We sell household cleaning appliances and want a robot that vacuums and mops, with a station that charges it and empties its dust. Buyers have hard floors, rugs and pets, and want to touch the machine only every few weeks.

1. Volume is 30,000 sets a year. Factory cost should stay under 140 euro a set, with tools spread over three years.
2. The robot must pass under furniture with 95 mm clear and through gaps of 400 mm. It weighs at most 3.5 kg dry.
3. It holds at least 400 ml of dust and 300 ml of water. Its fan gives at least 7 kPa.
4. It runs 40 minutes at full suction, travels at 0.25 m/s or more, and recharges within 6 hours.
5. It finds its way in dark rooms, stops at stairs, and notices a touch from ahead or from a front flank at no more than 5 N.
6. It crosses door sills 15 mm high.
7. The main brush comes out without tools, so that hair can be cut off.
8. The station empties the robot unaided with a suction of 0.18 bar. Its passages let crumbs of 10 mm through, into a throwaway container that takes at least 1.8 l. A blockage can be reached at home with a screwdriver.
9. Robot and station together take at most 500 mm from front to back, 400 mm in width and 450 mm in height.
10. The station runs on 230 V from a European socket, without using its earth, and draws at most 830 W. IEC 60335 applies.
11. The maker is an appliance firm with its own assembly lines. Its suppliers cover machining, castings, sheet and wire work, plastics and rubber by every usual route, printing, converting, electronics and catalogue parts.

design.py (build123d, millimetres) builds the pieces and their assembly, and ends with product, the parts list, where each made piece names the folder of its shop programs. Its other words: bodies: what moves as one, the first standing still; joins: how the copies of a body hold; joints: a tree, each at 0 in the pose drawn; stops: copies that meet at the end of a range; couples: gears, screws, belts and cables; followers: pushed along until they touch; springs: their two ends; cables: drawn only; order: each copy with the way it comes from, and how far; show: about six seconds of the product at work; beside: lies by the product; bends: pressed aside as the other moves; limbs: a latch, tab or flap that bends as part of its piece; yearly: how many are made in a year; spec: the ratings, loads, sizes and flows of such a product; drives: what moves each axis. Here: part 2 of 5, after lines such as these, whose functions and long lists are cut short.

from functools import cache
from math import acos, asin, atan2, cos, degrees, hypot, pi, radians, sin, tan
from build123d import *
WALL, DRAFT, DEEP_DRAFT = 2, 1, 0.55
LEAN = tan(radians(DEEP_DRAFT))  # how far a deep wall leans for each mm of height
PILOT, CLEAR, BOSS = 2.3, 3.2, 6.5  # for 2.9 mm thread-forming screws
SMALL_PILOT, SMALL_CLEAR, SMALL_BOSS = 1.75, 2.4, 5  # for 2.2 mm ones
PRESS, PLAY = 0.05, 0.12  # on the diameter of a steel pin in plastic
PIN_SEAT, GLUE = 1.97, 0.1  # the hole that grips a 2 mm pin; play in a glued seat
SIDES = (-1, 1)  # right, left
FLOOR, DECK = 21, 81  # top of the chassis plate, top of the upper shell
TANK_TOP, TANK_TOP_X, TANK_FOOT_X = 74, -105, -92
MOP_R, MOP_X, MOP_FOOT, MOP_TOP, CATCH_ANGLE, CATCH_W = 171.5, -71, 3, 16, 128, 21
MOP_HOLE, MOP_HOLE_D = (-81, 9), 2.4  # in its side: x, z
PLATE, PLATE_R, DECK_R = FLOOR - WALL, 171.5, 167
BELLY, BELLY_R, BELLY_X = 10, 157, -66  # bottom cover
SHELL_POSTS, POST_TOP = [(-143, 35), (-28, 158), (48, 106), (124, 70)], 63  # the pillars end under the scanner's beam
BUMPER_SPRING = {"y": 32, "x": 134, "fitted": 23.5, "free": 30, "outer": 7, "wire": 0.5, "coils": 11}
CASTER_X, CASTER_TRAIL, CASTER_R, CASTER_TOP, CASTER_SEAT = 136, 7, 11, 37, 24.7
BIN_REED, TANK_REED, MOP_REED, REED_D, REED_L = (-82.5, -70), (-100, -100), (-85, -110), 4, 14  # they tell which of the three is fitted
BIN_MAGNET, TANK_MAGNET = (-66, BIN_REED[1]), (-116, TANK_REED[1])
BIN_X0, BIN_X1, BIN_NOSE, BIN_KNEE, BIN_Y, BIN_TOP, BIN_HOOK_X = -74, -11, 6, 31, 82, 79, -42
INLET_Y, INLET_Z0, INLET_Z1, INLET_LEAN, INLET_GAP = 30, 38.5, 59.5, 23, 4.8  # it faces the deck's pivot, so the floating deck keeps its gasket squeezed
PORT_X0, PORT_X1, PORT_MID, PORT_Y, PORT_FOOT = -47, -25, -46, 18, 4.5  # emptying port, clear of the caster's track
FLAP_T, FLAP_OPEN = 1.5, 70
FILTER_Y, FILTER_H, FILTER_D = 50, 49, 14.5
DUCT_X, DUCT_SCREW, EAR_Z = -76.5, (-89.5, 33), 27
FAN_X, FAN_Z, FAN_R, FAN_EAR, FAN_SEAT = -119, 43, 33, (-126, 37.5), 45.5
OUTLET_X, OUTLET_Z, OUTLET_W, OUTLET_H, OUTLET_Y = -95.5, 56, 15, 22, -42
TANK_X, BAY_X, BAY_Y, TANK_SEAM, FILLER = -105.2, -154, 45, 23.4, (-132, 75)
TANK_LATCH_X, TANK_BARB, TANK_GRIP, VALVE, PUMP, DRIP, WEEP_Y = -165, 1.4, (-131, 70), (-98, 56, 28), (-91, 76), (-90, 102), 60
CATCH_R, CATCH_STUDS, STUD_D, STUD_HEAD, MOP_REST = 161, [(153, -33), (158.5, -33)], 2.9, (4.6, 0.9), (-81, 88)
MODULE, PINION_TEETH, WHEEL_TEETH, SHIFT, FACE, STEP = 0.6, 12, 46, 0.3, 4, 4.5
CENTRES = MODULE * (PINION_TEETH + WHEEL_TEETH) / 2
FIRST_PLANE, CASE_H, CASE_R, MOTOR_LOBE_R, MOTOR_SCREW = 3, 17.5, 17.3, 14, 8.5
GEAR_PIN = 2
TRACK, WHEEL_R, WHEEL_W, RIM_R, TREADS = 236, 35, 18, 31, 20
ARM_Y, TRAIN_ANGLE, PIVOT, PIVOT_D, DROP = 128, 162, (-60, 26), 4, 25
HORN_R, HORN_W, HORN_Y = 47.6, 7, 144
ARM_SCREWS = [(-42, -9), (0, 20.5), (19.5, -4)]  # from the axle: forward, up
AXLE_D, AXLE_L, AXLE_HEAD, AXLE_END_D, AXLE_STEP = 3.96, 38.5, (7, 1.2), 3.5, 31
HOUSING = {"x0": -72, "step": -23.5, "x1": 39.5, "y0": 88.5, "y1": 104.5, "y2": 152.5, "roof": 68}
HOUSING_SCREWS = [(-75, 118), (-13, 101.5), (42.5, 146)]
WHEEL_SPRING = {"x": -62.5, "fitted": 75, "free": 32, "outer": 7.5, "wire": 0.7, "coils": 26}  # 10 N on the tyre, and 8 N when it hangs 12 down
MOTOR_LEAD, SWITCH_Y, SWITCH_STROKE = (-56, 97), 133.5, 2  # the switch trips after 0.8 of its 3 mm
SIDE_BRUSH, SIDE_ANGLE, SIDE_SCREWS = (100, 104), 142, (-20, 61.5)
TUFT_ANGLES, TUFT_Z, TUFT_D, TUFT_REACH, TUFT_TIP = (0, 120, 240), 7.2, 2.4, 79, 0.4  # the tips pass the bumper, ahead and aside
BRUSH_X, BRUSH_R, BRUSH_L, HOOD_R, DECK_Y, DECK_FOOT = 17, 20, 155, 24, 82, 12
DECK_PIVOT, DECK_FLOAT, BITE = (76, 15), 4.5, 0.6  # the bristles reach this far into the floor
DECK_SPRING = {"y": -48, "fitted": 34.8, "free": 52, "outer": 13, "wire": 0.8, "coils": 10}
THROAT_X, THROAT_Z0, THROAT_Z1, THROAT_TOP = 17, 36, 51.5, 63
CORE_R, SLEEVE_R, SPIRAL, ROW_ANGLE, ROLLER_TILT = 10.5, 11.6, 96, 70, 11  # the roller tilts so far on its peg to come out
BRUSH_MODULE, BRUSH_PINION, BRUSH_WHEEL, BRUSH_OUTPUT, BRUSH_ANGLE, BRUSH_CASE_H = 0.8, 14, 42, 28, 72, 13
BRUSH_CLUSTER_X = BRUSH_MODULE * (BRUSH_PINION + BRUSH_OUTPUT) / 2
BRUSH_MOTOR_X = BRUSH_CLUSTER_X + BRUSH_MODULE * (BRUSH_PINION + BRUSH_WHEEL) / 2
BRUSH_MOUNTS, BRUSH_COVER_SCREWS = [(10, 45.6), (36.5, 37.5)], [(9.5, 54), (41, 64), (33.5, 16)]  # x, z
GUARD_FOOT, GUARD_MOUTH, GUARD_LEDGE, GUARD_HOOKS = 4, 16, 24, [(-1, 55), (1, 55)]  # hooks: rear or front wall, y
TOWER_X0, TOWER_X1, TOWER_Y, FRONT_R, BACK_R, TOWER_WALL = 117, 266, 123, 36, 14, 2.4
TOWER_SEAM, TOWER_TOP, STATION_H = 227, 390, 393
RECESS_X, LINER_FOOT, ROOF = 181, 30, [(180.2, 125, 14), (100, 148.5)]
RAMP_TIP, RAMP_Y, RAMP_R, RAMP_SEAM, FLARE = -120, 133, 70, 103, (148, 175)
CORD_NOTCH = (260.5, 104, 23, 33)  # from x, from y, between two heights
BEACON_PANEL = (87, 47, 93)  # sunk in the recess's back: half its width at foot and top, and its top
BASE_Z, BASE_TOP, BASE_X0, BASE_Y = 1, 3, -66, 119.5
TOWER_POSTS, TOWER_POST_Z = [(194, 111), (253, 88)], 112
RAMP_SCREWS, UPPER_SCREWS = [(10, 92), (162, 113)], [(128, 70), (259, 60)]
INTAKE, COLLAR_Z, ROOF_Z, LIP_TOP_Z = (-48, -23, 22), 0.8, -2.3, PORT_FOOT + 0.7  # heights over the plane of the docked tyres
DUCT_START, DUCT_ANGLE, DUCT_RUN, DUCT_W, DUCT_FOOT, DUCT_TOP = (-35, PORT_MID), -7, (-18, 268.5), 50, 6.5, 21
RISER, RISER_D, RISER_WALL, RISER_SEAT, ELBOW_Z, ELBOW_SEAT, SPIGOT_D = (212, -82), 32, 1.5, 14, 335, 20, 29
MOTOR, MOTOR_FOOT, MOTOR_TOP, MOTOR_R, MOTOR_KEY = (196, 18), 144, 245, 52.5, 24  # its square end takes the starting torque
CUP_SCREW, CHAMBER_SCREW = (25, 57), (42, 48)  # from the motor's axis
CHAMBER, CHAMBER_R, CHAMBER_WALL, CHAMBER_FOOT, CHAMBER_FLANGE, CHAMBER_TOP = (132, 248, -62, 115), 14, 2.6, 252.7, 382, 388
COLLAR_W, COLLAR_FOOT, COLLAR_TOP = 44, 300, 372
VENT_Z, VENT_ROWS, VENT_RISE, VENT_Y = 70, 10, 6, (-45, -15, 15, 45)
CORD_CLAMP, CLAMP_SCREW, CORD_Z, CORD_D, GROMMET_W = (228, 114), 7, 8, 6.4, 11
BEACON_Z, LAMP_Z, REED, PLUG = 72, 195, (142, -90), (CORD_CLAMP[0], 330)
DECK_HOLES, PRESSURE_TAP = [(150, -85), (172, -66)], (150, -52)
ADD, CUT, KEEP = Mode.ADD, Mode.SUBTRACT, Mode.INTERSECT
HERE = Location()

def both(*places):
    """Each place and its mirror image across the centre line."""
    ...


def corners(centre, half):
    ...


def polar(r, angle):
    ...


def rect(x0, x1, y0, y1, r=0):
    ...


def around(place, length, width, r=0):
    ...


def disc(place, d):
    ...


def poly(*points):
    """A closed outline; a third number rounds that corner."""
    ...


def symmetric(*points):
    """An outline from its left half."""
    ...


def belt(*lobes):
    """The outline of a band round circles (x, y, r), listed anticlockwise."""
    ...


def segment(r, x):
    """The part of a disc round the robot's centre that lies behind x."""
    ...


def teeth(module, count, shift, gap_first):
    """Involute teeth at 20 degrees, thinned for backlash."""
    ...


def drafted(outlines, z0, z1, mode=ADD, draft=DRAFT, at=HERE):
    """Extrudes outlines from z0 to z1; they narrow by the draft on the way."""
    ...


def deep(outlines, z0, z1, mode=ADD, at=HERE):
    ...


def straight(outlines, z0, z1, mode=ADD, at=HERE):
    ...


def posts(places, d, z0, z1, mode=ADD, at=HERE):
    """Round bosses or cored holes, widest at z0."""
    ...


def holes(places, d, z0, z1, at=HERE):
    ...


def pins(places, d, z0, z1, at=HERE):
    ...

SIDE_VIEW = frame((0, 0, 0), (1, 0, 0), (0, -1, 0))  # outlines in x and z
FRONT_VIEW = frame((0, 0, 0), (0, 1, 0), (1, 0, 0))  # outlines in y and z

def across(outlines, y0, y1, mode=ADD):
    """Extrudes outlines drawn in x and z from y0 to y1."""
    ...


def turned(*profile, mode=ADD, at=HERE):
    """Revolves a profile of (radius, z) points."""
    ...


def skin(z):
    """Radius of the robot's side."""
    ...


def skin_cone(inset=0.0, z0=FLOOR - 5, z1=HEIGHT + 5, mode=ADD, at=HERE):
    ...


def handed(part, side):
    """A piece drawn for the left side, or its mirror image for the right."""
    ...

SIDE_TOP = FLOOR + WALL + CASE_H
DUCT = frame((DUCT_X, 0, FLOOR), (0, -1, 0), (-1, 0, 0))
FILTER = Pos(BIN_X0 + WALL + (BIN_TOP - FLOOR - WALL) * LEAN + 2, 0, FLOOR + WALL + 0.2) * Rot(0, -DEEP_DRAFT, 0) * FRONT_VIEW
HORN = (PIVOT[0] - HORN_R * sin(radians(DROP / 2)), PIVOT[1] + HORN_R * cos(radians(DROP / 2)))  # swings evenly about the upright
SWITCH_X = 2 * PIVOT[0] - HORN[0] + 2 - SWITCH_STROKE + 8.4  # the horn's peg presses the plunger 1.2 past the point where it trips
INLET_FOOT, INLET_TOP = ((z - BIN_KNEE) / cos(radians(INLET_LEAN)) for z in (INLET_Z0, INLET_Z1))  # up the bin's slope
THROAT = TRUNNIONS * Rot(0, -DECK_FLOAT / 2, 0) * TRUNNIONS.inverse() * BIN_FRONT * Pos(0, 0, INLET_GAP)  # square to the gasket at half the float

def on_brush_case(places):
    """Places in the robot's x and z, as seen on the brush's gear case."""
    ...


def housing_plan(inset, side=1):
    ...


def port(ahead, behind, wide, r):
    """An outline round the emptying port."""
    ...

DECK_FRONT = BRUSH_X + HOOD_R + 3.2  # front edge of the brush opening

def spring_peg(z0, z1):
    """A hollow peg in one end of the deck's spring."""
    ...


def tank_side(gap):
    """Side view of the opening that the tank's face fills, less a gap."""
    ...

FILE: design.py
def make_caster_fork():
    top, skirt, toe = CASTER_SEAT - WALL, BELLY + 1, 4
    with BuildPart() as fork:
        pins([(0, 0)], 34.6, top, CASTER_SEAT)
        with BuildPart():
            drafted(disc((0, 0), 34.6), top, skirt)
            drafted(disc((0, 0), 31), skirt, top, CUT)
            drafted(rect(-20, -1, -20, 20), skirt, top, CUT)
        with BuildPart():  # two runners lift the roller toward a sill's edge
            drafted([rect(4.8, 16, s * 3, s * 5.4) for s in SIDES], top, toe)
            across(poly((0, top), (0, toe), (6, toe), (16, skirt), (20, skirt), (20, top)), -10, 10, KEEP)
        with BuildPart():
            drafted([rect(-CASTER_TRAIL - 5, 1, s * 6.2, s * 9) for s in SIDES], top, 7)
            across(poly((-14, top), (-CASTER_TRAIL - 4, 7), (-2, 7), (2, top)), -10, 10, KEEP)
        posts([(0, 0)], 6.1, CASTER_SEAT, CASTER_TOP + 0.2)
        posts([(0, 0)], PILOT + 0.1, CASTER_TOP + 0.2, CASTER_SEAT + 1, CUT)
        across(disc((-CASTER_TRAIL, CASTER_R), 2 - PRESS), -10, 10, CUT)
    return fork.part


def make_caster_roller():
    bore = 1 + PLAY / 2
    half = [(2.6, 6.1), (2.8, 1.1), (CASTER_R - 2.6, 1.1), (CASTER_R - 2.4, 5.8), (CASTER_R - 0.8, 5.8), (CASTER_R - 0.15, 3)]
    with BuildPart() as roller:
        turned((bore + 0.06, 6.1), *half, (CASTER_R, 0), *[(r, -z) for r, z in half[::-1]], (bore + 0.06, -6.1), (bore, 0))
    return roller.part


def coil(spring):
    with BuildPart() as tube:
        pins([(0, 0)], spring["outer"], 0, spring["fitted"])
        holes([(0, 0)], spring["outer"] - 2 * spring["wire"], 0, spring["fitted"])
    return tube.part


def make_bumper_spring():
    return coil(BUMPER_SPRING)


def make_deck_spring():
    return coil(DECK_SPRING)


def make_wheel_spring():
    return coil(WHEEL_SPRING)


# ======== Gears of the wheel and side brush drives
# In a train's frame the output turns about z, the motor stands on +x, and z = 0 is the motor's face.

def gear_disc(module, count, shift, z0, z1, hub):
    """A toothed rim on a web half as thick."""
    straight(teeth(module, count, -shift, True), z0, z1)
    rim = module * (count / 2 - 1.25 - shift) - 1.8
    turned((hub, z0), (rim, z0), (rim, (z0 + z1) / 2), (hub, (z0 + z1) / 2), mode=CUT)


def make_motor_pinion():
    with BuildPart() as pinion:
        straight(teeth(MODULE, PINION_TEETH, SHIFT, False), 0, FACE + 0.7)
        holes([(0, 0)], 2 - PRESS, 0, FACE + 0.7)
    return pinion.part


def make_cluster_gear():
    with BuildPart() as gear:
        gear_disc(MODULE, WHEEL_TEETH, SHIFT, 0, FACE, 2.8)
        straight(teeth(MODULE, PINION_TEETH, SHIFT, False), FACE, FACE + STEP)
        posts([(0, 0)], GEAR_PIN + PLAY + 0.14, 0, FACE + STEP, CUT)
    return gear.part


OUTPUT_PLANE = FIRST_PLANE + 2 * STEP


def make_axle_gear():
    """Its hub runs from the case's floor to the cover, and sets the axle's end play."""
    foot = WALL + 0.2 - OUTPUT_PLANE
    with BuildPart() as gear:
        gear_disc(MODULE, WHEEL_TEETH, SHIFT, 0, FACE, 3)
        pins([(0, 0)], 8, FACE, CASE_H - OUTPUT_PLANE - 0.2)
        posts([(0, 0)], 6, 0, foot)
        holes([(0, 0)], AXLE_END_D - PRESS, 0, 6)
        posts([(0, 0)], AXLE_D + 0.2, foot, 0, CUT)
    return gear.part


SIDE_SHAFT_END, SIDE_SQUARE = SIDE_TOP - 8, SIDE_TOP - 13.2  # in the train's frame


def make_side_output_gear():
    with BuildPart() as gear:
        gear_disc(MODULE, WHEEL_TEETH, SHIFT, OUTPUT_PLANE, OUTPUT_PLANE + FACE, 2.6)
        posts([(0, 0)], 4.6, OUTPUT_PLANE, OUTPUT_PLANE - STEP)
        pins([(0, 0)], 9.5, OUTPUT_PLANE + FACE, CASE_H - 0.2)
        posts([(0, 0)], 6.8, CASE_H - 0.2, SIDE_SQUARE)
        deep(around((0, 0), 4.6, 4.6), SIDE_SQUARE, SIDE_SHAFT_END)
        posts([(0, 0)], GEAR_PIN + PLAY + 0.2, OUTPUT_PLANE - STEP, 18.3, CUT)  # its end keeps the pin in
        holes([(0, 0)], 1.4, 18.3, 21.3)
        posts([(0, 0)], SMALL_PILOT + 0.08, SIDE_SHAFT_END, 22.8, CUT)
    return gear.part


def motor_seat(place, boss, screws):
    holes([place], boss + 0.1, 0, WALL)
    holes(screws, 2.8, 0, WALL)


def train_floor(at=HERE):
    """Posts for the two cluster gears' pins, and the motor's holes."""
    for x, top, foot in ((2 * CENTRES, FIRST_PLANE - 0.2, 1), (CENTRES, FIRST_PLANE + STEP - 0.2, 2)):
        posts([(x, 0)], 4.7, WALL, top, at=at)
        holes([(x, 0)], PIN_SEAT, foot, top, at)
    holes([(3 * CENTRES, 0)], 6.5, 0, WALL, at)
    holes([(3 * CENTRES, s * MOTOR_SCREW) for s in SIDES], 2.8, 0, WALL, at)


def train_roof(at=HERE):
    """Posts on the cover that take the pins' free ends."""
    for x, foot, top in ((2 * CENTRES, FIRST_PLANE + FACE + STEP + 0.2, 17.2), (CENTRES, OUTPUT_PLANE + FACE + 0.2, 18.2)):
        posts([(x, 0)], 4.7, CASE_H, foot, at=at)
        posts([(x, 0)], GEAR_PIN + 0.14, foot, top, CUT, at)


# ======== Wheel module

ARM_TRAIN = Rot(0, 0, -TRAIN_ANGLE)  # on the left arm, whose y points down
on_arm = lambda x, z: (x, WHEEL_R - z)
ARM_PIVOT, ARM_HORN, ARM_BOSSES = on_arm(*PIVOT), on_arm(*HORN), [(x, -up) for x, up in ARM_SCREWS]


def arm_plan(inset):
    return belt((0, 0, CASE_R - inset), (*ARM_PIVOT, 6.5 - inset), (*polar(3 * CENTRES, -TRAIN_ANGLE), MOTOR_LOBE_R - inset), (*polar(2 * CENTRES, -TRAIN_ANGLE), CASE_R - inset))


def wheel_case(side):
    """The swing arm: a gear case with its pivot sleeve, bush seat, and a horn with an eye for the spring's hook."""
    horn_foot = (ARM_PIVOT[0] + (ARM_HORN[0] - ARM_PIVOT[0]) * 0.55, ARM_PIVOT[1] + (ARM_HORN[1] - ARM_PIVOT[1]) * 0.55)
    sleeve, eye = HOUSING["y0"] + WALL + 0.4 - ARM_Y, on_arm(HORN[0] + 4.6, HORN[1] + 0.8)
    with BuildPart() as case:
        drafted(arm_plan(0), CASE_H, 0)
        straight(belt((*ARM_HORN, HORN_W / 2), (*horn_foot, HORN_W / 2)), CASE_H - 3, CASE_H)
        straight(poly(on_arm(-67, 60), on_arm(-60, 48), on_arm(-55, 60)), CASE_H - 3, CASE_H)
        straight(belt((*ARM_HORN, HORN_W / 2), (*eye, 2.6)), CASE_H - 3, CASE_H)
        holes([eye], 1.8, CASE_H - 3, CASE_H)
        posts([ARM_HORN], 4.2, CASE_H - 3, 2)
        drafted(arm_plan(1.8), CASE_H, WALL, CUT)
        posts(ARM_BOSSES[:1], SMALL_BOSS + 0.3, WALL, CASE_H)
        drafted([disc(p, SMALL_BOSS + 1.8) for p in ARM_BOSSES[1:]], CASE_H, CASE_H - 8)
        posts(ARM_BOSSES, SMALL_PILOT + 0.08, CASE_H, CASE_H - 6.5, CUT)
        train_floor(ARM_TRAIN)
        posts([(0, 0)], 12.4, 0, -6)
        turned((0, -6), (4.02, -6), (4 - PRESS / 4, -2.9), (4 - PRESS / 4, 0), (0, 0), mode=CUT)
        holes([(0, 0)], AXLE_D + 1, 0, WALL)
        posts([ARM_PIVOT], 9.4, 0, sleeve)
        posts([ARM_PIVOT], 5.6, sleeve, -1, CUT)
        holes([ARM_PIVOT], PIVOT_D + PLAY, -1, WALL)
    return handed(case.part, side)


def wheel_cover(side):
    outside = CASE_H + WALL
    with BuildPart() as cover:
        straight([arm_plan(0)] + [disc(p, SMALL_BOSS + 1.8) for p in ARM_BOSSES[1:]], CASE_H, outside)
        train_roof(ARM_TRAIN)
        pins([(0, 0)], 8, outside, outside + 1.6)
        holes([(0, 0)], AXLE_END_D + PLAY, CASE_H, outside + 0.3)
        pins([ARM_PIVOT], 8, outside, HOUSING["y2"] - WALL - 0.4 - ARM_Y)
        posts([ARM_PIVOT], PIVOT_D + PLAY + 0.08, CASE_H, outside + 3, CUT)
        holes(ARM_BOSSES, SMALL_CLEAR, CASE_H, outside)
    return handed(cover.part, side)


def housing_room(side=1):
    roof = HOUSING["roof"] - WALL
    with BuildPart() as room:
        deep(housing_plan(WALL), FLOOR, roof)
        across(poly((-80, FLOOR), (45, FLOOR), (45, 43), (23.2, roof), (-80, roof)), 80, 160, KEEP)
        with BuildPart():
            across(disc((0, WHEEL_R), 2 * WHEEL_R + 4.4), 100, 140)
            deep(rect(-30, 30, HOUSING["y1"] + WALL + 0.5, ARM_Y + 1), roof - 1, 75, KEEP)
    return handed(room.part, side)


def wheel_housing(side):
    roof, pivot_x = HOUSING["roof"], PIVOT[0]
    anchor_x = WHEEL_SPRING["x"] + WHEEL_SPRING["fitted"]
    stop_x = pivot_x + (roof - PIVOT[1]) * tan(radians(DROP / 2)) + HORN_W / 2 / cos(radians(DROP / 2))
    stop_z = WHEEL_R + ARM_SCREWS[1][1] + (SMALL_BOSS + 1.8) / 2
    with BuildPart() as housing:
        deep(housing_plan(0), FLOOR, roof)
        across(poly((-80, FLOOR), (46, FLOOR), (46, 44.8), (24.1, roof), (-80, roof)), 80, 160, KEEP)
        with BuildPart():
            across(disc((0, WHEEL_R), 2 * WHEEL_R + 8.4), 100, 140)
            deep(rect(-30, 30, HOUSING["y1"] + 0.6, ARM_Y + 3), roof - 1, 76, KEEP)
        posts(HOUSING_SCREWS, BOSS + 0.7, FLOOR, FLOOR + 11)
        add(housing_room(), mode=CUT)
        posts(HOUSING_SCREWS, PILOT + 0.1, FLOOR, FLOOR + 9, CUT)
        # The arm stops upward on a rib, and downward where its horn meets the end of the slot
        drafted(rect(-4, 4, HORN_Y - 1, HORN_Y + 3), roof - WALL, stop_z)
        drafted(rect(HOUSING["x0"] - 1, stop_x, HORN_Y - 2.1, HORN_Y + 2.1), roof, 52, CUT)
        # Spring anchor, and the drop switch's seat with its two pins
        drafted(rect(anchor_x, anchor_x + 8, HORN_Y - 1.5, HORN_Y + 1.5), roof, HORN[1] + 3.5)
        across(disc((anchor_x + 3, HORN[1]), 2.4), HORN_Y - 2, HORN_Y + 2, CUT)
        straight(around((SWITCH_X - 1.5, SWITCH_Y), 6, 11), roof, HORN[1] - 2.9)
        pins([(SWITCH_X, SWITCH_Y + k * 3.25) for k in SIDES], 1.95, HORN[1] - 2.9, HORN[1] + 0.1)
        straight(rect(pivot_x - 3, pivot_x + 3, ARM_Y + 1, HORN_Y), roof - WALL, roof, CUT)  # lets the horn's peg through
        holes([MOTOR_LEAD], 9, roof - WALL - 0.5, roof)
        across(disc(PIVOT, PIVOT_D - PRESS), 80, 160, CUT)
    return handed(housing.part, side)


def make_left_wheel_case():
    return wheel_case(1)


def make_right_wheel_case():
    return wheel_case(-1)


def make_left_wheel_cover():
    return wheel_cover(1)


def make_right_wheel_cover():
    return wheel_cover(-1)


def make_left_wheel_housing():
    return wheel_housing(1)


def make_right_wheel_housing():
    return wheel_housing(-1)


def make_wheel():
    """Its dish runs over the arm's bush seat and keeps hair out."""
    half, bore = WHEEL_W / 2, (AXLE_D - PRESS) / 2
    with BuildPart() as wheel:
        turned((bore, -half), (RIM_R - 0.15, -half), (RIM_R, 0), (RIM_R - 0.15, half), (RIM_R - 1.8, half), (RIM_R - 2, WALL - half), (8.9, WALL - half), (8.6, half - 1), (7.2, half - 1),
               (6.9, WALL - half), (4.4, WALL - half), (4.2, 1.8), (bore, 1.8))
        drafted([Rot(0, 0, 60 * k) * rect(8, RIM_R - 1.5, -0.7, 0.7) for k in range(6)], WALL - half, 0)
    return wheel.part


def make_tyre():
    half = WHEEL_W / 2
    with BuildPart() as tyre:
        turned((RIM_R - 0.15, -half), (WHEEL_R - 0.8, -half), (WHEEL_R - 0.15, 1 - half), (WHEEL_R, 0), (WHEEL_R - 0.15, half - 1), (WHEEL_R - 0.8, half), (RIM_R - 0.15, half), (RIM_R, 0))
        for s in SIDES:
            drafted([Rot(0, 0, (k + s / 4) * 360 / TREADS) * rect(WHEEL_R - 1.7, WHEEL_R + 1, -1.7, 1.7) for k in range(TREADS)], s * half, s * 0.8, CUT)
    return tyre.part


def make_wheel_axle():
    """Knurled under the wheel and under the gear, whose seat is stepped down so that its knurl passes the bush."""
    (d, thick), r, end = AXLE_HEAD, AXLE_D / 2, AXLE_END_D / 2
    with BuildPart() as axle:
        turned((0, -thick), (d / 2, -thick), (d / 2, 0), (r, 0), (r, AXLE_STEP - 0.5), (end, AXLE_STEP - 0.1), (end, AXLE_L - 0.4), (end - 0.4, AXLE_L), (0, AXLE_L))
    return axle.part


# ======== Side brush

def side_outline(inset):
    with BuildSketch() as outline:
        add(belt((0, 0, CASE_R - inset), (2 * CENTRES, 0, CASE_R - inset)))
        add(belt((2 * CENTRES, 0, CASE_R - inset), (3 * CENTRES, 0, MOTOR_LOBE_R - inset)))
    return outline.sketch


def make_side_case():
    screws = [(x, 0) for x in SIDE_SCREWS]
    with BuildPart() as case:
        drafted(side_outline(0), CASE_H, 0)
        posts(screws[:1], BOSS + 0.5, CASE_H, CASE_H - 11.5)
        drafted(side_outline(1.8), CASE_H, WALL, CUT)
        posts(screws[1:], BOSS, WALL, CASE_H)
        posts(screws[:1], PILOT + 0.1, CASE_H, CASE_H - 10, CUT)
        posts(screws[1:], PILOT + 0.15, CASE_H, WALL + 1, CUT)
        train_floor()
        posts([(0, 0)], 4.7, WALL, FIRST_PLANE + STEP - 0.2)
        holes([(0, 0)], PIN_SEAT, 2, FIRST_PLANE + STEP)
    return case.part


def make_side_cover():
    with BuildPart() as cover:
        straight([side_outline(0), disc((SIDE_SCREWS[0], 0), BOSS + 0.5)], CASE_H, CASE_H + WALL)
        train_roof()
        posts([(0, 0)], 11, CASE_H + WALL, SIDE_SQUARE - 0.3)
        posts([(0, 0)], 7.05, CASE_H, SIDE_SQUARE, CUT)
        holes([(x, 0) for x in SIDE_SCREWS], CLEAR, CASE_H, CASE_H + WALL)
    return cover.part


def tuft_socket(angle):
    return Rot(0, 0, angle) * Pos(0, 0, TUFT_Z) * FRONT_VIEW


def make_side_brush_hub():
    top = BELLY - 0.6
    with BuildPart() as hub:
        pins([(0, 0)], 26, top - 1.5, top)
        drafted([Rot(0, 0, a) * rect(3, 18, -2.5, 2.5) for a in TUFT_ANGLES], top, 2 * TUFT_Z - top)
        drafted(disc((0, 0), 9), top, 4)
        posts([(0, 0)], 9, top, SIDE_TOP - SIDE_SQUARE - 0.1)
        deep(Rot(0, 0, 45) * around((0, 0), 4.7, 4.7), SIDE_TOP - SIDE_SQUARE, SIDE_TOP - SIDE_SHAFT_END, CUT)
        holes([(0, 0)], SMALL_CLEAR, 4, 8)
        holes([(0, 0)], 5, 4, 6.3)
        for angle in TUFT_ANGLES:
            holes([(0, 0)], TUFT_D, 6, 18, tuft_socket(angle))
    return hub.part


# ======== Brush deck

DECK_X0, DECK_X1, DECK_SEAT = BRUSH_X - HOOD_R, BRUSH_X + HOOD_R, DECK - WALL - DECK_SPRING["fitted"]


def hood_side(r):
    lean = (BRUSH_R - DECK_FOOT) * tan(radians(DRAFT))
    with BuildSketch() as outline:
        with BuildLine():
            ThreePointArc((BRUSH_X + r - lean, BRUSH_R), (BRUSH_X, BRUSH_R + r - 0.3), (BRUSH_X - r + lean, BRUSH_R))
            Polyline((BRUSH_X - r + lean, BRUSH_R), (BRUSH_X - r, DECK_FOOT), (BRUSH_X + r, DECK_FOOT), (BRUSH_X + r - lean, BRUSH_R))
        make_face()
    return outline.sketch


def throat(inset):
    """The way from the roller to the bin; its sloping face slides on the bin's gasket."""
    with BuildPart() as way_up:
        deep(rect(DECK_X0 - 0.3 + inset, THROAT_X - inset, inset - INLET_Y - 6, INLET_Y + 6 - inset), DECK_FOOT, THROAT_TOP - inset)
        straight(around((0, 20), 100, 120), -30, inset, CUT, THROAT)
    return way_up.part


def throat_x(z, inset):
    face = Plane(THROAT).offset(inset)
    return face.origin.X - (z - face.origin.Z) * face.z_dir.Z / face.z_dir.X


BROW_X, SILL_X = throat_x(THROAT_Z1, 0) + 0.4, throat_x(THROAT_Z0, WALL) - 0.4  # the mouth's two sharp edges are blunted


def deck_room():
    with BuildPart() as room:
        across(hood_side(HOOD_R - WALL), -DECK_Y, DECK_Y)
        deep(rect(-20, 60, WALL - DECK_Y, DECK_Y - WALL), DECK_FOOT, 50, KEEP)
        add(throat(WALL))
    return room.part


def make_brush_deck():
    pivot_x, pivot_z = DECK_PIVOT
    stop_z = PLATE - (pivot_x - DECK_FRONT) * tan(radians(DECK_FLOAT))  # the arms meet the chassis after the float
    with BuildPart() as deck:
        across(hood_side(HOOD_R), -DECK_Y, DECK_Y)
        add(throat(0))
        pins([(BRUSH_X, DECK_SPRING["y"])], DECK_SPRING["outer"] + 1, DECK_SEAT - 3, DECK_SEAT)
        spring_peg(DECK_SEAT, DECK_SEAT + 4)
        for x, z in BRUSH_MOUNTS:
            with BuildPart():
                drafted(rect(x - 2.9, x + 2.9, DECK_Y - 7.5, DECK_Y + 1), 22, z + 2.5)
                straight(rect(-20, 60, 0, DECK_Y), 0, 60, KEEP)
        for s in SIDES:
            with BuildPart():
                across([poly((DECK_X1 - 1, DECK_FOOT), (pivot_x, DECK_FOOT), (pivot_x, stop_z), (DECK_X1 - 1, stop_z)), disc(DECK_PIVOT, 2 * (pivot_z - DECK_FOOT))], s * (DECK_Y - 4), s * DECK_Y)
                drafted(rect(30, 90, s * (DECK_Y - 3.5), s * (DECK_Y + 2)), DECK_FOOT, 20, KEEP)
            posts([DECK_PIVOT], 4, -s * DECK_Y, -s * (DECK_Y + 4), at=SIDE_VIEW)
        drafted([around((BRUSH_X + end * HOOD_R, s * y), 2.4, 10) for end, y in GUARD_HOOKS for s in SIDES], DECK_FOOT, GUARD_LEDGE)  # ledges for the guard's hooks
        add(deck_room(), mode=CUT)
        straight(rect(-INLET_Y, INLET_Y, THROAT_Z0, THROAT_Z1, 3), DECK_X0, THROAT_X - 8, CUT, FRONT_VIEW)
        across([rect(DECK_X0, BROW_X, THROAT_Z1, THROAT_Z1 + 2), rect(SILL_X, SILL_X + 2, THROAT_Z0 - 2, THROAT_Z0)], 3 - INLET_Y, INLET_Y - 3, CUT)
        posts(BRUSH_MOUNTS, SMALL_PILOT + 0.05, -DECK_Y, 5.5 - DECK_Y, CUT, SIDE_VIEW)
        across(belt((BRUSH_X, BRUSH_R, 9.9), (BRUSH_X, 0, 10.3)), DECK_Y - 4, DECK_Y + 1, CUT)
        across(poly((BRUSH_X - 6.3, DECK_FOOT), (BRUSH_X + 6.3, DECK_FOOT), (BRUSH_X + 6.05, BRUSH_R + 6.05), (BRUSH_X - 6.05, BRUSH_R + 6.05)), -DECK_Y - 1, 4 - DECK_Y, CUT)
    return deck.part


def make_brush_guard():
    with BuildPart() as guard:
        across(poly((DECK_X0, DECK_FOOT), (DECK_X0 + 3, GUARD_FOOT), (DECK_X1 - 5, GUARD_FOOT), (DECK_X1, DECK_FOOT)), -DECK_Y, DECK_Y)
        drafted(rect(-20, 60, 0.2 - DECK_Y, DECK_Y - 0.2), DECK_FOOT, GUARD_FOOT, KEEP)
        with BuildPart(mode=CUT):
            across(poly((DECK_X0 + WALL, DECK_FOOT), (DECK_X0 + 4.3, GUARD_FOOT + 1.6), (DECK_X1 - 6.1, GUARD_FOOT + 1.6), (DECK_X1 - 2.2, DECK_FOOT)), -DECK_Y, DECK_Y)
            drafted(rect(-20, 60, WALL - DECK_Y, DECK_Y - WALL), DECK_FOOT, GUARD_FOOT, KEEP)
        straight(rect(BRUSH_X - GUARD_MOUTH, BRUSH_X + GUARD_MOUTH, -BRUSH_L / 2 - 0.5, BRUSH_L / 2 + 0.5), GUARD_FOOT, GUARD_FOOT + 1.6, CUT)
        straight(rect(BRUSH_X - 5.5, BRUSH_X + 5.5, 0.3 - DECK_Y, WALL - DECK_Y), DECK_FOOT, BRUSH_R - 6.05)  # holds the end cap up
        across(disc((BRUSH_X, BRUSH_R), 20.2), DECK_Y - 4, DECK_Y, CUT)
        for end, y in GUARD_HOOKS:  # their barbs slope both ways, and let go at 30 N
            out, z = lambda d: BRUSH_X + end * (HOOD_R + d), GUARD_LEDGE
            for s in SIDES:
                straight(rect(out(-1.5), out(2.6), s * y - 7, s * y + 7), DECK_FOOT - 1.6, DECK_FOOT)
                straight(rect(out(0.15 if end > 0 else 0.45), out(2.6), s * y - 7, s * y + 7), DECK_FOOT, DECK_FOOT + 1.6)  # a collar round the ledge takes knocks from the floor
                straight(rect(out(0), out(1.4), s * y - 5.15, s * y + 5.15), DECK_FOOT, DECK_FOOT + 1.6, CUT)
                straight(rect(out(0.1), out(1.4), s * y - 4.7, s * y + 4.7), DECK_FOOT - 1.6, DECK_FOOT, CUT)
                with BuildPart():
                    across(poly((out(1.4), DECK_FOOT), (out(2.6), DECK_FOOT), (out(2.3), z + 2.8), (out(1.3), z + 2.8), (out(0.3), z + 1), (out(0.3), z + 0.5), (out(1.28), z - 0.15)), s * y - 5, s * y + 5)
                    drafted(rect(-20, 60, s * y - 4, s * y + 4), DECK_FOOT, z + 3, KEEP)
    return guard.part


def make_guard_blade():
    """Moulded round the rear edge of the guard's mouth."""
    x, foot, top = BRUSH_X - GUARD_MOUTH, GUARD_FOOT, GUARD_FOOT + 1.6
    with BuildPart() as blade:
        across(poly((x - 3, foot), (x - 2.9, foot - 1), (x, foot - 1), (x + 0.05, 0), (x + 0.95, 0), (x + 1.05, top), (x, top + 1), (x - 2.9, top + 1), (x - 3, top), (x, top), (x, foot)), -BRUSH_L / 2, BRUSH_L / 2)
    return blade.part


def brush_outline(inset):
    with BuildSketch() as outline:
        add(belt((0, 0, 14.7 - inset), (BRUSH_CLUSTER_X, 0, 20.3 - inset)))
        add(belt((BRUSH_CLUSTER_X, 0, 20.3 - inset), (BRUSH_MOTOR_X, 0, 13 - inset)))
    return outline.sketch


def make_brush_case():
    screws, cluster, seat = on_brush_case(BRUSH_COVER_SCREWS), [(BRUSH_CLUSTER_X, 0)], 8 + GLUE / 4
    with BuildPart() as case:
        drafted([brush_outline(0)] + [disc(p, SMALL_BOSS) for p in screws], BRUSH_CASE_H, 0)
        drafted(brush_outline(1.8), BRUSH_CASE_H, WALL, CUT)
        posts(screws, SMALL_PILOT + 0.08, BRUSH_CASE_H, WALL + 1, CUT)
        turned((0, -3.7), (9.6, -3.7), (9.7, 0), (9.7, 2.5), (0, 2.5))  # bearing seat
        turned((0, -3.7), (6.8, -3.7), (6.8, -2.5), (seat, -2.5), (seat, 0.4), (seat + 0.06, 2.5), (0, 2.5), mode=CUT)
        pins(cluster, 6, WALL, 2.8)
        holes(cluster, 2.96, 0, 2.8)
        motor_seat((BRUSH_MOTOR_X, 0), 10, [(BRUSH_MOTOR_X, s * 8) for s in SIDES])
        holes(on_brush_case(BRUSH_MOUNTS), SMALL_CLEAR, 0, WALL)
    return case.part


def make_brush_cover():
    screws, cluster = on_brush_case(BRUSH_COVER_SCREWS), [(BRUSH_CLUSTER_X, 0)]
    with BuildPart() as cover:
        straight([brush_outline(0)] + [disc(p, SMALL_BOSS) for p in screws], BRUSH_CASE_H, BRUSH_CASE_H + WALL)
        pins(cluster, 6, BRUSH_CASE_H - 0.5, BRUSH_CASE_H + WALL + 0.3)
        holes(cluster, 3.05, BRUSH_CASE_H - 0.5, BRUSH_CASE_H + 1.2)
        holes(screws, SMALL_CLEAR, BRUSH_CASE_H, BRUSH_CASE_H + WALL)
    return cover.part


def make_brush_pinion():
    with BuildPart() as pinion:
        straight(teeth(BRUSH_MODULE, BRUSH_PINION, SHIFT, False), 0, 4.6)
        holes([(0, 0)], 2.3 - PRESS, 0, 4.6)
    return pinion.part


def make_brush_cluster_gear():
    with BuildPart() as gear:
        gear_disc(BRUSH_MODULE, BRUSH_WHEEL, SHIFT, 0, FACE, 3.4)
        straight(teeth(BRUSH_MODULE, BRUSH_PINION, SHIFT, False), FACE, FACE + 5.3)
        posts([(0, 0)], 3 + PLAY + 0.16, 0, FACE + 5.3, CUT)
    return gear.part


def make_brush_drive_gear():
    """Drawn from its outer face toward the roller, which its square peg turns."""
    with BuildPart() as gear:
        gear_disc(BRUSH_MODULE, BRUSH_OUTPUT, SHIFT, 0, 4.5, 4.4)
        pins([(0, 0)], 10.2, 4.5, 5.3)
        pins([(0, 0)], 8 + PRESS / 2, 5.3, 10.3)
        deep(around((0, 0), 5.6, 5.6), 10.3, 17)
        posts([(0, 0)], 3.2, 0, 15.5, CUT)
    return gear.part


def make_roller_core():
    """Its square drive hole is waisted and its end coned, so that it can tilt off the peg."""
    tip, square, flare = CORE_R - BRUSH_L * LEAN, around((0, 0), 5.95, 5.95), -ROLLER_TILT - 4
    with BuildPart() as core:
        turned((8.08, 0), (CORE_R, 0), (tip + 0.01, BRUSH_L - 1.3), (5, BRUSH_L), (0, BRUSH_L), (0, BRUSH_L - 4), (7.3 - (BRUSH_L - 9) * LEAN, BRUSH_L - 4), (7.3, 5), (8 + GLUE / 4, 5), (8 + GLUE / 4, 2.1))
        straight(square, BRUSH_L - 2.6, BRUSH_L - 1.4, CUT)
        drafted(square, BRUSH_L - 1.4, BRUSH_L, CUT, flare)
        drafted(square, BRUSH_L - 2.6, BRUSH_L - 4, CUT, flare)
    return core.part


def spiral(section, z0, z1):
    add(Solid.extrude_linear_with_rotation(Pos(0, 0, z0) * section.face(), (0, 0, z0), (0, 0, z1 - z0), SPIRAL))


VANE_Z = (2, BRUSH_L - 3)


def sleeve_bore(z):
    return CORE_R + 0.02 - z * LEAN


def make_roller_vanes():
    """A sleeve with three vanes, and three dovetailed channels into which the bristle strips are wound."""
    r, end = SLEEVE_R, BRUSH_L - 2
    with BuildPart() as vanes:
        turned((sleeve_bore(1), 1), (r, 1), (r, end), (sleeve_bore(end), end))
        for k in range(3):
            spiral(Rot(0, 0, 120 * k + 10) * poly((r - 0.6, -0.9), (BRUSH_R - 0.3, -0.5), (BRUSH_R - 0.3, 0.5), (r - 0.6, 0.9)), *VANE_Z)
            spiral(Rot(0, 0, 120 * k + ROW_ANGLE) * symmetric((r - 0.8, 3.2), (r + 3, 2.1), (r + 3, 0.85), (r + 0.9, 1.7), (r + 0.3, 1.7)), *VANE_Z)
    return vanes.part


def make_roller_cap():
    with BuildPart() as cap:
        straight(around((0, 0), 12, 12, 0.5), 0, 2.5)
        pins([(0, 0)], 20, 2.5, 3.8)
        pins([(0, 0)], 10.2, 3.8, 4.5)
        pins([(0, 0)], 8 + PRESS / 2, 4.5, 9.5)
        posts([(0, 0)], 4.6, 0, 8, CUT)
    return cap.part


# ======== Air path

def bin_plan(inset):
    return rect(BIN_X0 + inset, BIN_NOSE - inset, inset - BIN_Y, BIN_Y - inset, 6 - inset)

def bin_block(inset):
    """The bin's outside, or with an inset its room; above the knee its front leans out over the deck."""
    x, z, foot = BIN_X1 - inset, BIN_KNEE + inset * tan(radians(INLET_LEAN / 2)), FLOOR + inset
    with BuildPart() as block:
        deep(bin_plan(inset), BIN_TOP, foot)
        across(poly((x - (z - foot) * LEAN, foot), (x, z), (x + (BIN_TOP - z) * tan(radians(INLET_LEAN)), BIN_TOP), (40, BIN_TOP), (40, foot)), -100, 100, CUT)
    return block.part


def magnet_seat(place, floor):
    """A pocket from below for a 10 x 3 magnet."""
    posts([place], 13.4, floor, FLOOR + 4.7)
    holes([place], 10 + GLUE, FLOOR, FLOOR + 3.1)


def make_bin():
    rail_x = FILTER.position.X + FILTER_D + 0.1
    with BuildPart() as tub:
        add(bin_block(0))
        chamfer(tub.edges().group_by(Axis.Z)[0], 1.5)  # leads it past the fan's gasket
        drafted([around((BIN_HOOK_X, s * BIN_Y), 12, 2.8) for s in SIDES], BIN_TOP, BIN_TOP - 12)  # ledges for the lid's hooks
        add(bin_block(WALL), mode=CUT)
        magnet_seat(BIN_MAGNET, FLOOR + WALL)
        for s in SIDES:  # rails for the filter
            deep([rect(BIN_X0 + 1.5, rail_x + 1.8, s * (FILTER_Y + 0.3), s * (FILTER_Y + 2.1)), rect(rail_x, rail_x + 1.8, s * (FILTER_Y - 3), s * (FILTER_Y + 2.1))], FLOOR + 1, FLOOR + 26)
        straight(rect(-INLET_Y, INLET_Y, INLET_Z0, INLET_Z1, 3), BIN_X1 - 3, BIN_NOSE, CUT, FRONT_VIEW)
        straight(rect(5 - FILTER_Y, FILTER_Y - 5, FLOOR + 7, FLOOR + FILTER_H - 3, 3), BIN_X0, BIN_X0 + 3, CUT, FRONT_VIEW)
        straight(rect(*port(0, 0, 0, 3)), FLOOR, FLOOR + WALL, CUT)
    return tub.part


def make_bin_lid():
    top, grip, barb = BIN_TOP + WALL, (BIN_HOOK_X + 6, 0), BIN_TOP - 12.1
    face, _, filter_top = (FILTER * Pos(0, FILTER_H, FILTER_D)).position + (0.05, 0, 0.2)
    with BuildPart() as lid:
        straight([bin_plan(0)] + [around((BIN_HOOK_X, s * BIN_Y), 16, 5.6) for s in SIDES], BIN_TOP, top)
        straight(bin_plan(WALL + 2), BIN_TOP - 3, BIN_TOP)  # backs the gasket
        straight(bin_plan(WALL + 3.4), BIN_TOP - 3, BIN_TOP, CUT)
        # Two finger wells, with the handle between them
        drafted(around(grip, 28, 64, 6), BIN_TOP, BIN_TOP - 10, draft=5)
        drafted([around((grip[0], s * 15.8), 24.4, 29, 4) for s in SIDES], top, BIN_TOP - 8, CUT, 5)
        for s in SIDES:
            with BuildPart():  # holds the filter down, and against its gasket
                across(poly((BIN_X0 + 5, BIN_TOP), (BIN_X0 + 5.1, filter_top), (face, filter_top), (face + 0.05, filter_top - 2), (face + 1.5, filter_top - 4.5), (face + 3.5, filter_top - 4.5),
                            (face + 3.7, BIN_TOP)), s * 35, s * 45)
                drafted(rect(BIN_X0, BIN_X1, s * 39, s * 40.8), BIN_TOP, 60, KEEP)
            out = lambda d: s * (BIN_Y + d)
            drafted(rect(BIN_HOOK_X - 5.5, BIN_HOOK_X + 5.5, out(0), out(1.65)), top, BIN_TOP, CUT)
            drafted([rect(BIN_HOOK_X + k * 6.15, BIN_HOOK_X + k * 8, out(0.1), out(2.8)) for k in SIDES], BIN_TOP, BIN_TOP - 3)  # locate it on the ledge
            with BuildPart():
                straight(poly((out(1.6), BIN_TOP), (out(2.8), BIN_TOP), (out(2.6), barb - 2.5), (out(1.55), barb - 2.5), (out(0.4), barb - 0.5), (out(0.4), barb), (out(1.45), barb)),
                         BIN_HOOK_X - 6, BIN_HOOK_X + 6, at=FRONT_VIEW)
                drafted(around((BIN_HOOK_X, s * BIN_Y), 10, 10), BIN_TOP, barb - 3, KEEP)
    return lid.part


def filter_plan(inset):
    return rect(inset - FILTER_Y, FILTER_Y - inset, inset, FILTER_H - inset, 3.5 - inset)


def make_filter_frame():
    with BuildPart() as tray:
        deep(filter_plan(0), 0, FILTER_D)
        deep(filter_plan(1.5), 0, FILTER_D - 1.5, CUT)
        straight([around((x * 23.5, FILTER_H / 2 + y * 11), 21, 19.5, 2) for x in (-1.5, -0.5, 0.5, 1.5) for y in SIDES], FILTER_D - 1.5, FILTER_D, CUT)
    return tray.part


def duct_room():
    with BuildPart() as room:
        deep(rect(WALL - FILTER_Y, FILTER_Y - WALL, 3.5, FILTER_H, 2), 0, 7)
        deep(rect(-24, 24, 3.5, 17.5, 2), 0, DUCT_X - FAN_X + 19)
    return room.part


def make_fan_duct():
    """Drawn with its z toward the robot's rear."""
    ear, (screw_x, screw_y) = EAR_Z - FLOOR, DUCT_SCREW
    with BuildPart() as duct:
        straight(rect(-FILTER_Y - 4, FILTER_Y + 4, 0, FILTER_H + 5, 2), 0, WALL)
        deep(rect(-FILTER_Y, FILTER_Y, 1.5, FILTER_H + WALL, 4), 0, 9)
        deep(rect(-26, 26, 1.5, 19.5, 4), 0, DUCT_X - FAN_X + 21)
        deep([rect(s * 25, s * (screw_y + 5), ear - 0.05, ear + 2.05) for s in SIDES], 8, DUCT_X - screw_x + 4)
        add(duct_room(), mode=CUT)
        holes([(FAN_X, 0)], 28, FLOOR + 15, FAN_Z, DUCT.inverse())
        holes(both(DUCT_SCREW), SMALL_CLEAR, EAR_Z - 1, EAR_Z + 3, DUCT.inverse())
    return duct.part


def make_exhaust_sleeve():
    """Stretches over the blower's outlet and bears off toward the grille."""
    neck, run = 22, Vector(11, 0, 74)
    with BuildPart() as sleeve:
        for grow, mode in ((2.4, ADD), (-0.6, CUT)):
            section = around((0, 0), OUTLET_W + grow, OUTLET_H + grow, 2 + grow / 2)
            straight(section, 0, neck, mode)
            extrude(Pos(0, 0, neck) * section.face(), run.length, dir=run, mode=mode)
    return sleeve.part


def intake(grow):
    x0, x1, y = INTAKE
    return x0 - grow, x1 + grow, PORT_MID - y - grow, PORT_MID + y + grow, 2 + grow


def duct_size(grow):
    """The floor duct's inside, along its run."""
    return DUCT_RUN[0] - grow, DUCT_RUN[1] + grow, -DUCT_W / 2 - grow, DUCT_W / 2 + grow, 6 + grow


# Die-cut pieces: material, thickness, outline and opening, each (x0, x1, y0, y1, r) or a diameter
DIE_CUT = {
    "Inlet gasket": ("foam", 6, (-INLET_Y - 6, INLET_Y + 6, INLET_FOOT - 6, INLET_TOP + 6, 6), (-INLET_Y, INLET_Y, INLET_FOOT, INLET_TOP, 3)),  # soft, with a slick skin
    "Bin gasket": ("foam", 3, (BIN_X0 + 1, BIN_NOSE - 1, 1 - BIN_Y, BIN_Y - 1, 5), (BIN_X0 + 4, BIN_NOSE - 4, 4 - BIN_Y, BIN_Y - 4, 2)),
    "Filter gasket": ("foam", 3, (-FILTER_Y, FILTER_Y, 0, FILTER_H, 3.5), (5 - FILTER_Y, FILTER_Y - 5, 5, FILTER_H - 5, 3)),
    "Fan gasket": ("foam", 4, (-FILTER_Y - 3, FILTER_Y + 3, 1, FILTER_H + 4, 2), (4 - FILTER_Y, FILTER_Y - 4, 7, FILTER_H - 3, 2)),
    "Blower seal": ("foam", 4, 44, 29),
    "Inlet flap": ("rubber EPDM", 0.5, (-INLET_Y - 3, INLET_Y + 3, INLET_FOOT - 2.5, INLET_TOP + 9, 2), None),
    "Emptying flap": ("rubber EPDM", FLAP_T, port(3, 7, 3, 2), None),
    "Flap plate": ("PC", 1, port(2, -4, 2, 2), None),
    "Filter mesh": ("fabric", 0.3, (1.7 - FILTER_Y, FILTER_Y - 1.7, 1.7, FILTER_H - 1.7, 2), None),
    "Foam filter": ("foam", 3, (1.7 - FILTER_Y, FILTER_Y - 1.7, 1.7, FILTER_H - 1.7, 2), None),
    "Battery pad": ("foam", 4, (-15, 15, -20, 20, 4), None),
    "Duct gasket": ("foam", 1.5, duct_size(4), duct_size(0)),
    "Bag seal": ("foam", 6, COLLAR_W - 2, SPIGOT_D),
    "Lid gasket": ("foam", 3, (*CHAMBER, CHAMBER_R), (CHAMBER[0] + 6, CHAMBER[1] - 6, CHAMBER[2] + 6, CHAMBER[3] - 6, CHAMBER_R - 6)),
    "Chamber seal": ("foam", 4, 64, 48),
    "Motor filter": ("foam", 5, (-32, 32, -32, 32, 4), None),
    "Exhaust filter": ("foam", 5, (-62, 62, VENT_Z - 6, VENT_Z + VENT_ROWS * VENT_RISE, 4), None),
}


def die_cut(name):
    _, thickness, outline, opening = DIE_CUT[name]
    shape = lambda size: rect(*size) if isinstance(size, tuple) else disc((0, 0), size)
    with BuildPart() as sheet:
        straight(shape(outline), 0, thickness)
        if opening:
            straight(shape(opening), 0, thickness, CUT)
    return sheet.part


def make_inlet_gasket():
    return die_cut("Inlet gasket")


def make_bin_gasket():
    return die_cut("Bin gasket")


def make_filter_gasket():
    return die_cut("Filter gasket")


def make_flap_plate():
    return die_cut("Flap plate")


def make_bag_seal():
    return die_cut("Bag seal")


def make_fan_gasket():
    return die_cut("Fan gasket")


def make_blower_seal():
    return die_cut("Blower seal")


def make_inlet_flap():
    return die_cut("Inlet flap")


def make_emptying_flap():
    return die_cut("Emptying flap")


def make_filter_mesh():
    return die_cut("Filter mesh")


def make_foam_filter():
    return die_cut("Foam filter")


def make_battery_pad():
    return die_cut("Battery pad")


def make_duct_gasket():
    return die_cut("Duct gasket")


def make_lid_gasket():
    return die_cut("Lid gasket")


def make_chamber_seal():
    return die_cut("Chamber seal")


def make_motor_filter():
    return die_cut("Motor filter")


def make_exhaust_filter():
    return die_cut("Exhaust filter")


# ======== Water tank and mop

def tank_plan(inset):
    with BuildSketch() as outline:
        add(segment(skin(TANK_SEAM) - inset - 0.5, TANK_X - inset))
        add(rect(BAY_X - inset, 0, -BAY_Y - inset, BAY_Y + inset, 5.4 + inset), mode=CUT)
    return outline.sketch


def tank_block(z0, z1):
    """The tank's outside: its face fills the shell's opening, and its body goes round the blower."""
    grow = (TANK_TOP - FLOOR) * LEAN
    with BuildPart() as block:
        skin_cone(0, z0, z1)
        across(tank_side(0.4), -200, 200, KEEP)
        with BuildPart(mode=CUT):
            deep(disc((0, 0), 2 * (171.3 + grow)), TANK_TOP, FLOOR)
            deep(rect(TANK_X - grow, 0, -200, 200), TANK_TOP, FLOOR, KEEP)
            deep(rect(BAY_X - grow, -50, -BAY_Y - grow, BAY_Y + grow, 6), TANK_TOP, FLOOR)
    return block.part


def tank_room():
    grow = (TANK_TOP - TANK_SEAM) * LEAN + WALL
    with BuildPart() as room:
        skin_cone(WALL + 0.5, TANK_SEAM, TANK_TOP - WALL)
        deep([rect(TANK_X - grow, 0, -200, 200), rect(BAY_X - grow, -50, -BAY_Y - grow, BAY_Y + grow, 6 + WALL)], TANK_TOP, FLOOR, CUT)
        straight(rect(-1, 200, -200, 200), FLOOR, TANK_TOP, CUT)
    return room.part


def make_tank():
    with BuildPart() as tank:
        add(tank_block(TANK_SEAM, TANK_TOP))
        with BuildPart(mode=CUT):  # the stepped relief on its face
            across(poly((-80, 31), (-133, 31, 10), (-146, 58, 8), (-200, 58), (-200, 80), (-80, 80)), -200, 200)
            skin_cone(0.6, mode=CUT)
        add(tank_room(), mode=CUT)
        # Sunken filler, and the outlet that plugs into the valve
        drafted(disc(FILLER, 30), TANK_TOP - WALL, TANK_TOP - 4.6)
        holes([FILLER], 26, TANK_TOP - 2.6, TANK_TOP)
        holes([FILLER], 16, TANK_TOP - 5, TANK_TOP)
        posts([VALVE[1:]], 6, TANK_X - 1, TANK_X + 7, at=FRONT_VIEW)
        posts([VALVE[1:]], 3.2, TANK_X + 7, TANK_X - 3, CUT, FRONT_VIEW)
    return tank.part


def make_tank_floor():
    with BuildPart() as floor:
        add(tank_block(FLOOR, TANK_SEAM))
        straight(tank_plan(WALL + 0.1), TANK_SEAM, TANK_SEAM + 1.5)  # locates the weld
        straight(tank_plan(WALL + 1.4), TANK_SEAM, TANK_SEAM + 1.5, CUT)
        straight(rect(TANK_LATCH_X - 6, TANK_LATCH_X + 2.8, -9.6, 9.6), TANK_SEAM, TANK_SEAM + 0.8)
        straight(rect(TANK_LATCH_X - 3.3, TANK_LATCH_X + 1.2, -8, 8), FLOOR, FLOOR + TANK_BARB + 0.2, CUT)  # takes the chassis's latch
        drafted([around(p, 22, 24, 6) for p in both(TANK_GRIP)], TANK_SEAM, FLOOR + 9, draft=3)  # finger wells
        drafted([around(p, 18, 20, 4) for p in both(TANK_GRIP)], FLOOR, FLOOR + 7, CUT, 3)
        magnet_seat(TANK_MAGNET, TANK_SEAM)
    return floor.part


def make_filler_plug():
    """With a bead under the tank's wall and a vent too fine to drip"""
    with BuildPart() as plug:
        turned((0, 2), (12, 2), (12, 0), (8.25, 0), (8.25, -2), (8.7, -2.5), (8.7, -3), (7.3, -5), (5.8, -5), (5.8, 0), (0, 0))
        straight(rect(-9, 9, -1, 1), 2, 2.5)
        holes([(0, 3.5)], 0.7, 0, 2)
    return plug.part


CATCHES = {s: Rot(0, 0, s * CATCH_ANGLE) for s in SIDES}


def catch_notches():
    with BuildPart() as notches:
        for s in SIDES:
            drafted(rect(MOP_R - 5, MOP_R + 2, -CATCH_W / 2 - 0.7, CATCH_W / 2 + 0.7), MOP_TOP, MOP_FOOT + WALL, at=CATCHES[s])
    return notches.part


def mop_holder(staked):
    floor, (head_d, head_h), (drip_x, drip_y) = MOP_FOOT + WALL, STUD_HEAD, DRIP
    gutters = lambda width: [around((drip_x, drip_y / 2), width, drip_y + width, width / 3), around((drip_x - 7.3, 0), width, 2 * WEEP_Y + width, width / 3)]
    studs = [tuple((CATCHES[s] * Pos(x, -s * y)).position)[:2] for s in SIDES for x, y in CATCH_STUDS]
    with BuildPart() as holder:
        turned((0, MOP_FOOT), (MOP_R - 1.6, MOP_FOOT), (MOP_R - 0.3, MOP_FOOT + 1.5), (MOP_R, MOP_TOP), (0, MOP_TOP))
        drafted(rect(-200, MOP_X, -200, 200), MOP_TOP, MOP_FOOT, KEEP, 15)
        with BuildPart(mode=CUT):
            turned((0, floor), (MOP_R - 2.3, floor), (MOP_R - WALL, MOP_TOP), (0, MOP_TOP))
            drafted(rect(-200, MOP_X - WALL, -200, 200), MOP_TOP, MOP_FOOT, KEEP, 15)
        add(catch_notches(), mode=CUT)
        for s in SIDES:
            across(disc(MOP_HOLE, MOP_HOLE_D), s * 140, s * 160, CUT)
        # Rests, locating pegs, the magnet's seat, the catches' studs, and gutters that lead the water to the middle and share it out
        posts(both(SHELL_POSTS[0]), 9.4, floor, PLATE)
        posts(both(SHELL_POSTS[0]), 7.3, PLATE, PLATE + 3)
        posts(both(SHELL_POSTS[0]), 4.8, PLATE + 3, floor, CUT)
        posts(both(MOP_REST), 6, floor, PLATE)
        posts(both(MOP_REST), 3.2, PLATE, floor, CUT)
        posts([MOP_REED], 9.4, floor, PLATE - 0.3)
        posts([MOP_REED], 5, PLATE, floor, CUT)
        holes([MOP_REED], 6 + GLUE, PLATE - 2.4, PLATE)
        pins(studs, STUD_D, floor, floor + 2.3)
        if staked:
            pins(studs, head_d, floor + 2.3, floor + 2.3 + head_h)
        else:
            pins(studs, STUD_D, floor + 2.3, floor + 2.3 + head_h * (head_d / STUD_D) ** 2)
        straight(gutters(8.6), floor, floor + 3)
        straight(gutters(6) + [around((drip_x - 3.6, 0), 8, 4)], floor, floor + 3, CUT)
        holes(both((drip_x - 7.3, WEEP_Y)), 1.5, MOP_FOOT, floor)
    return holder.part


def make_mop_holder():
    return mop_holder(staked=True)


def mop_catch(side):
    """A ribbed button on a spring arm; pressing it draws the hook off the chassis. Drawn with x outward."""
    foot, half, r = MOP_FOOT + WALL + 0.3, CATCH_W / 2, CATCH_R
    root = -CATCH_STUDS[0][1]
    with BuildPart() as catch:
        drafted([poly((MOP_R - 1.6, -half), (MOP_R + 2.4, -half), (MOP_R + 2.4, 2 - half), (MOP_R - 1.6, 6.4 - half)), rect(MOP_R - 1.6, MOP_R + 0.5, -half, half)], foot, MOP_TOP)
        drafted([rect(MOP_R, MOP_R + 1.3, y - 0.6, y + 0.6) for y in (-3.5, -0.5, 2.5)], foot, MOP_TOP - 3)
        drafted([rect(r, r + 2, -half + 1, root + 4)] + [rect(r + 1, MOP_R - 1, y - 0.8, y + 0.8) for y in (-8, 8)], foot, MOP_TOP - 1)
        straight(rect(r - 11, r + 1, root - 4, root + 4), foot - 0.3, foot + 2)
        holes([(x, -y) for x, y in CATCH_STUDS], STUD_D + 0.1, foot - 0.3, foot + 2)
        with BuildPart():
            across(poly((r + 0.2, foot), (r + 2, foot), (r + 2.15, FLOOR + 0.1), (r + 3.3, FLOOR + 0.1), (r + 3.3, FLOOR + 0.6), (r + 1.7, FLOOR + 2.8), (r + 0.45, FLOOR + 2.8)), -4, 4)
            drafted(rect(r - 2, r + 6, -3.3, 3.3), foot, FLOOR + 3, KEEP)
    return handed(catch.part, side)


def make_left_mop_catch():
    return mop_catch(1)


def make_right_mop_catch():
    return mop_catch(-1)


# ======== Station

def tower_plan(grow):
    return symmetric((TOWER_X0 - grow, TOWER_Y + grow, FRONT_R + grow), (TOWER_X1 + grow, TOWER_Y + grow, BACK_R + grow))


# Both towers narrow toward the seam by their draft
FOOT_GROW, TOP_GROW = (TOWER_SEAM - BASE_Z) * LEAN, (TOWER_TOP - TOWER_SEAM) * LEAN
FOOT_Y = TOWER_Y + FOOT_GROW


def cheek_plan(inset, x0):
    return symmetric((x0, RAMP_Y - inset), (FLARE[0], RAMP_Y - inset), (FLARE[1] + 3.5, FOOT_Y - inset - 1))


def tower_room(gap=0.0):
    with BuildPart() as room:
        deep(tower_plan(FOOT_GROW - TOWER_WALL - gap), BASE_Z, TOWER_SEAM - TOWER_WALL)
    return room.part


def recess_side():
    return poly((60, 32), (RECESS_X, 43.5, 12), *ROOF, (60, ROOF[1][1]))


VENTS = [around((y, VENT_Z + row * VENT_RISE), 24, 2.6, 1) for y in VENT_Y for row in range(VENT_ROWS)]


def cord_slot():
    """Open to the tower's foot, so that the tower comes down over the clamped cord"""
    with BuildPart() as slot:
        drafted(around((CORD_CLAMP[0], FOOT_Y), GROMMET_W, 10), BASE_Z, 2 * CORD_Z - BASE_TOP - 0.3)
    return slot.part


def make_lower_tower():
    deck = TOWER_SEAM - TOWER_WALL
    screws = both(*UPPER_SCREWS) + corners(MOTOR, CUP_SCREW)
    notch_x, notch_y, notch_z0, notch_z1 = CORD_NOTCH
    with BuildPart() as tower:
        deep(tower_plan(FOOT_GROW), BASE_Z, TOWER_SEAM)
        chamfer(tower.edges().group_by(Axis.Z)[-1], 0.7)
        deep(cheek_plan(0, RAMP_SEAM + 0.3), BASE_Z, 50)
        add(tower_room(), mode=CUT)
        deep(cheek_plan(TOWER_WALL, 90), BASE_Z, 52, CUT)
        across(recess_side(), -200, 200, CUT)
        drafted([rect(s * notch_y, s * 140, notch_z0, notch_z1, 2) for s in SIDES], 275, notch_x, CUT, 3, FRONT_VIEW)
        add(cord_slot(), mode=CUT)
        # Vents, lamp hole, and the deck that carries motor and upper tower
        straight(VENTS, TOWER_X1 - 2, TOWER_X1 + 4, CUT, FRONT_VIEW)
        holes([(0, LAMP_Z)], 5 + GLUE, TOWER_X0 - 2, TOWER_X0 + 3, FRONT_VIEW)
        posts(both(*TOWER_POSTS), 15, deck, TOWER_POST_Z + 10)
        posts(both(*TOWER_POSTS), BOSS, TOWER_POST_Z + 10, TOWER_POST_Z)
        posts(both(*TOWER_POSTS), 11.4, TOWER_SEAM, TOWER_POST_Z + 12, CUT)
        posts(both(*TOWER_POSTS), PILOT + 0.1, TOWER_POST_Z, TOWER_POST_Z + 10, CUT)
        posts(screws, BOSS, deck, TOWER_SEAM - 11.8)
        posts(screws, PILOT + 0.1, TOWER_SEAM, TOWER_SEAM - 10, CUT)
        straight([disc(MOTOR, 2 * MOTOR_R + 9.4), disc(RISER, RISER_D + 1), *[disc(p, 10) for p in DECK_HOLES]], deck, TOWER_SEAM, CUT)
    return tower.part


LINER_FACE = Pos(RECESS_X + 0.3, 0, LINER_FOOT) * Rot(0, -0.6, 0)


def make_nose_liner():
    """Roof and back of the recess; the docking beacon shines through it."""
    (x, z, r), (end_x, end_z), (foot_y, top_y, top) = *ROOF, BEACON_PANEL
    with BuildPart() as liner:
        across(poly((RECESS_X + 0.3, LINER_FOOT), (x + 0.1, z, r), (end_x, end_z), (end_x, end_z + 2.3), (x + 2.3, z + 1.7, r + 2.2), (RECESS_X + 2.5, LINER_FOOT)), -130, 130)
        add(tower_room(0.05), mode=KEEP)
        straight(poly((-foot_y, -1), (foot_y, -1), (top_y, top - LINER_FOOT), (-top_y, top - LINER_FOOT)), -2, 0.4, CUT, LINER_FACE * FRONT_VIEW)
    return liner.part
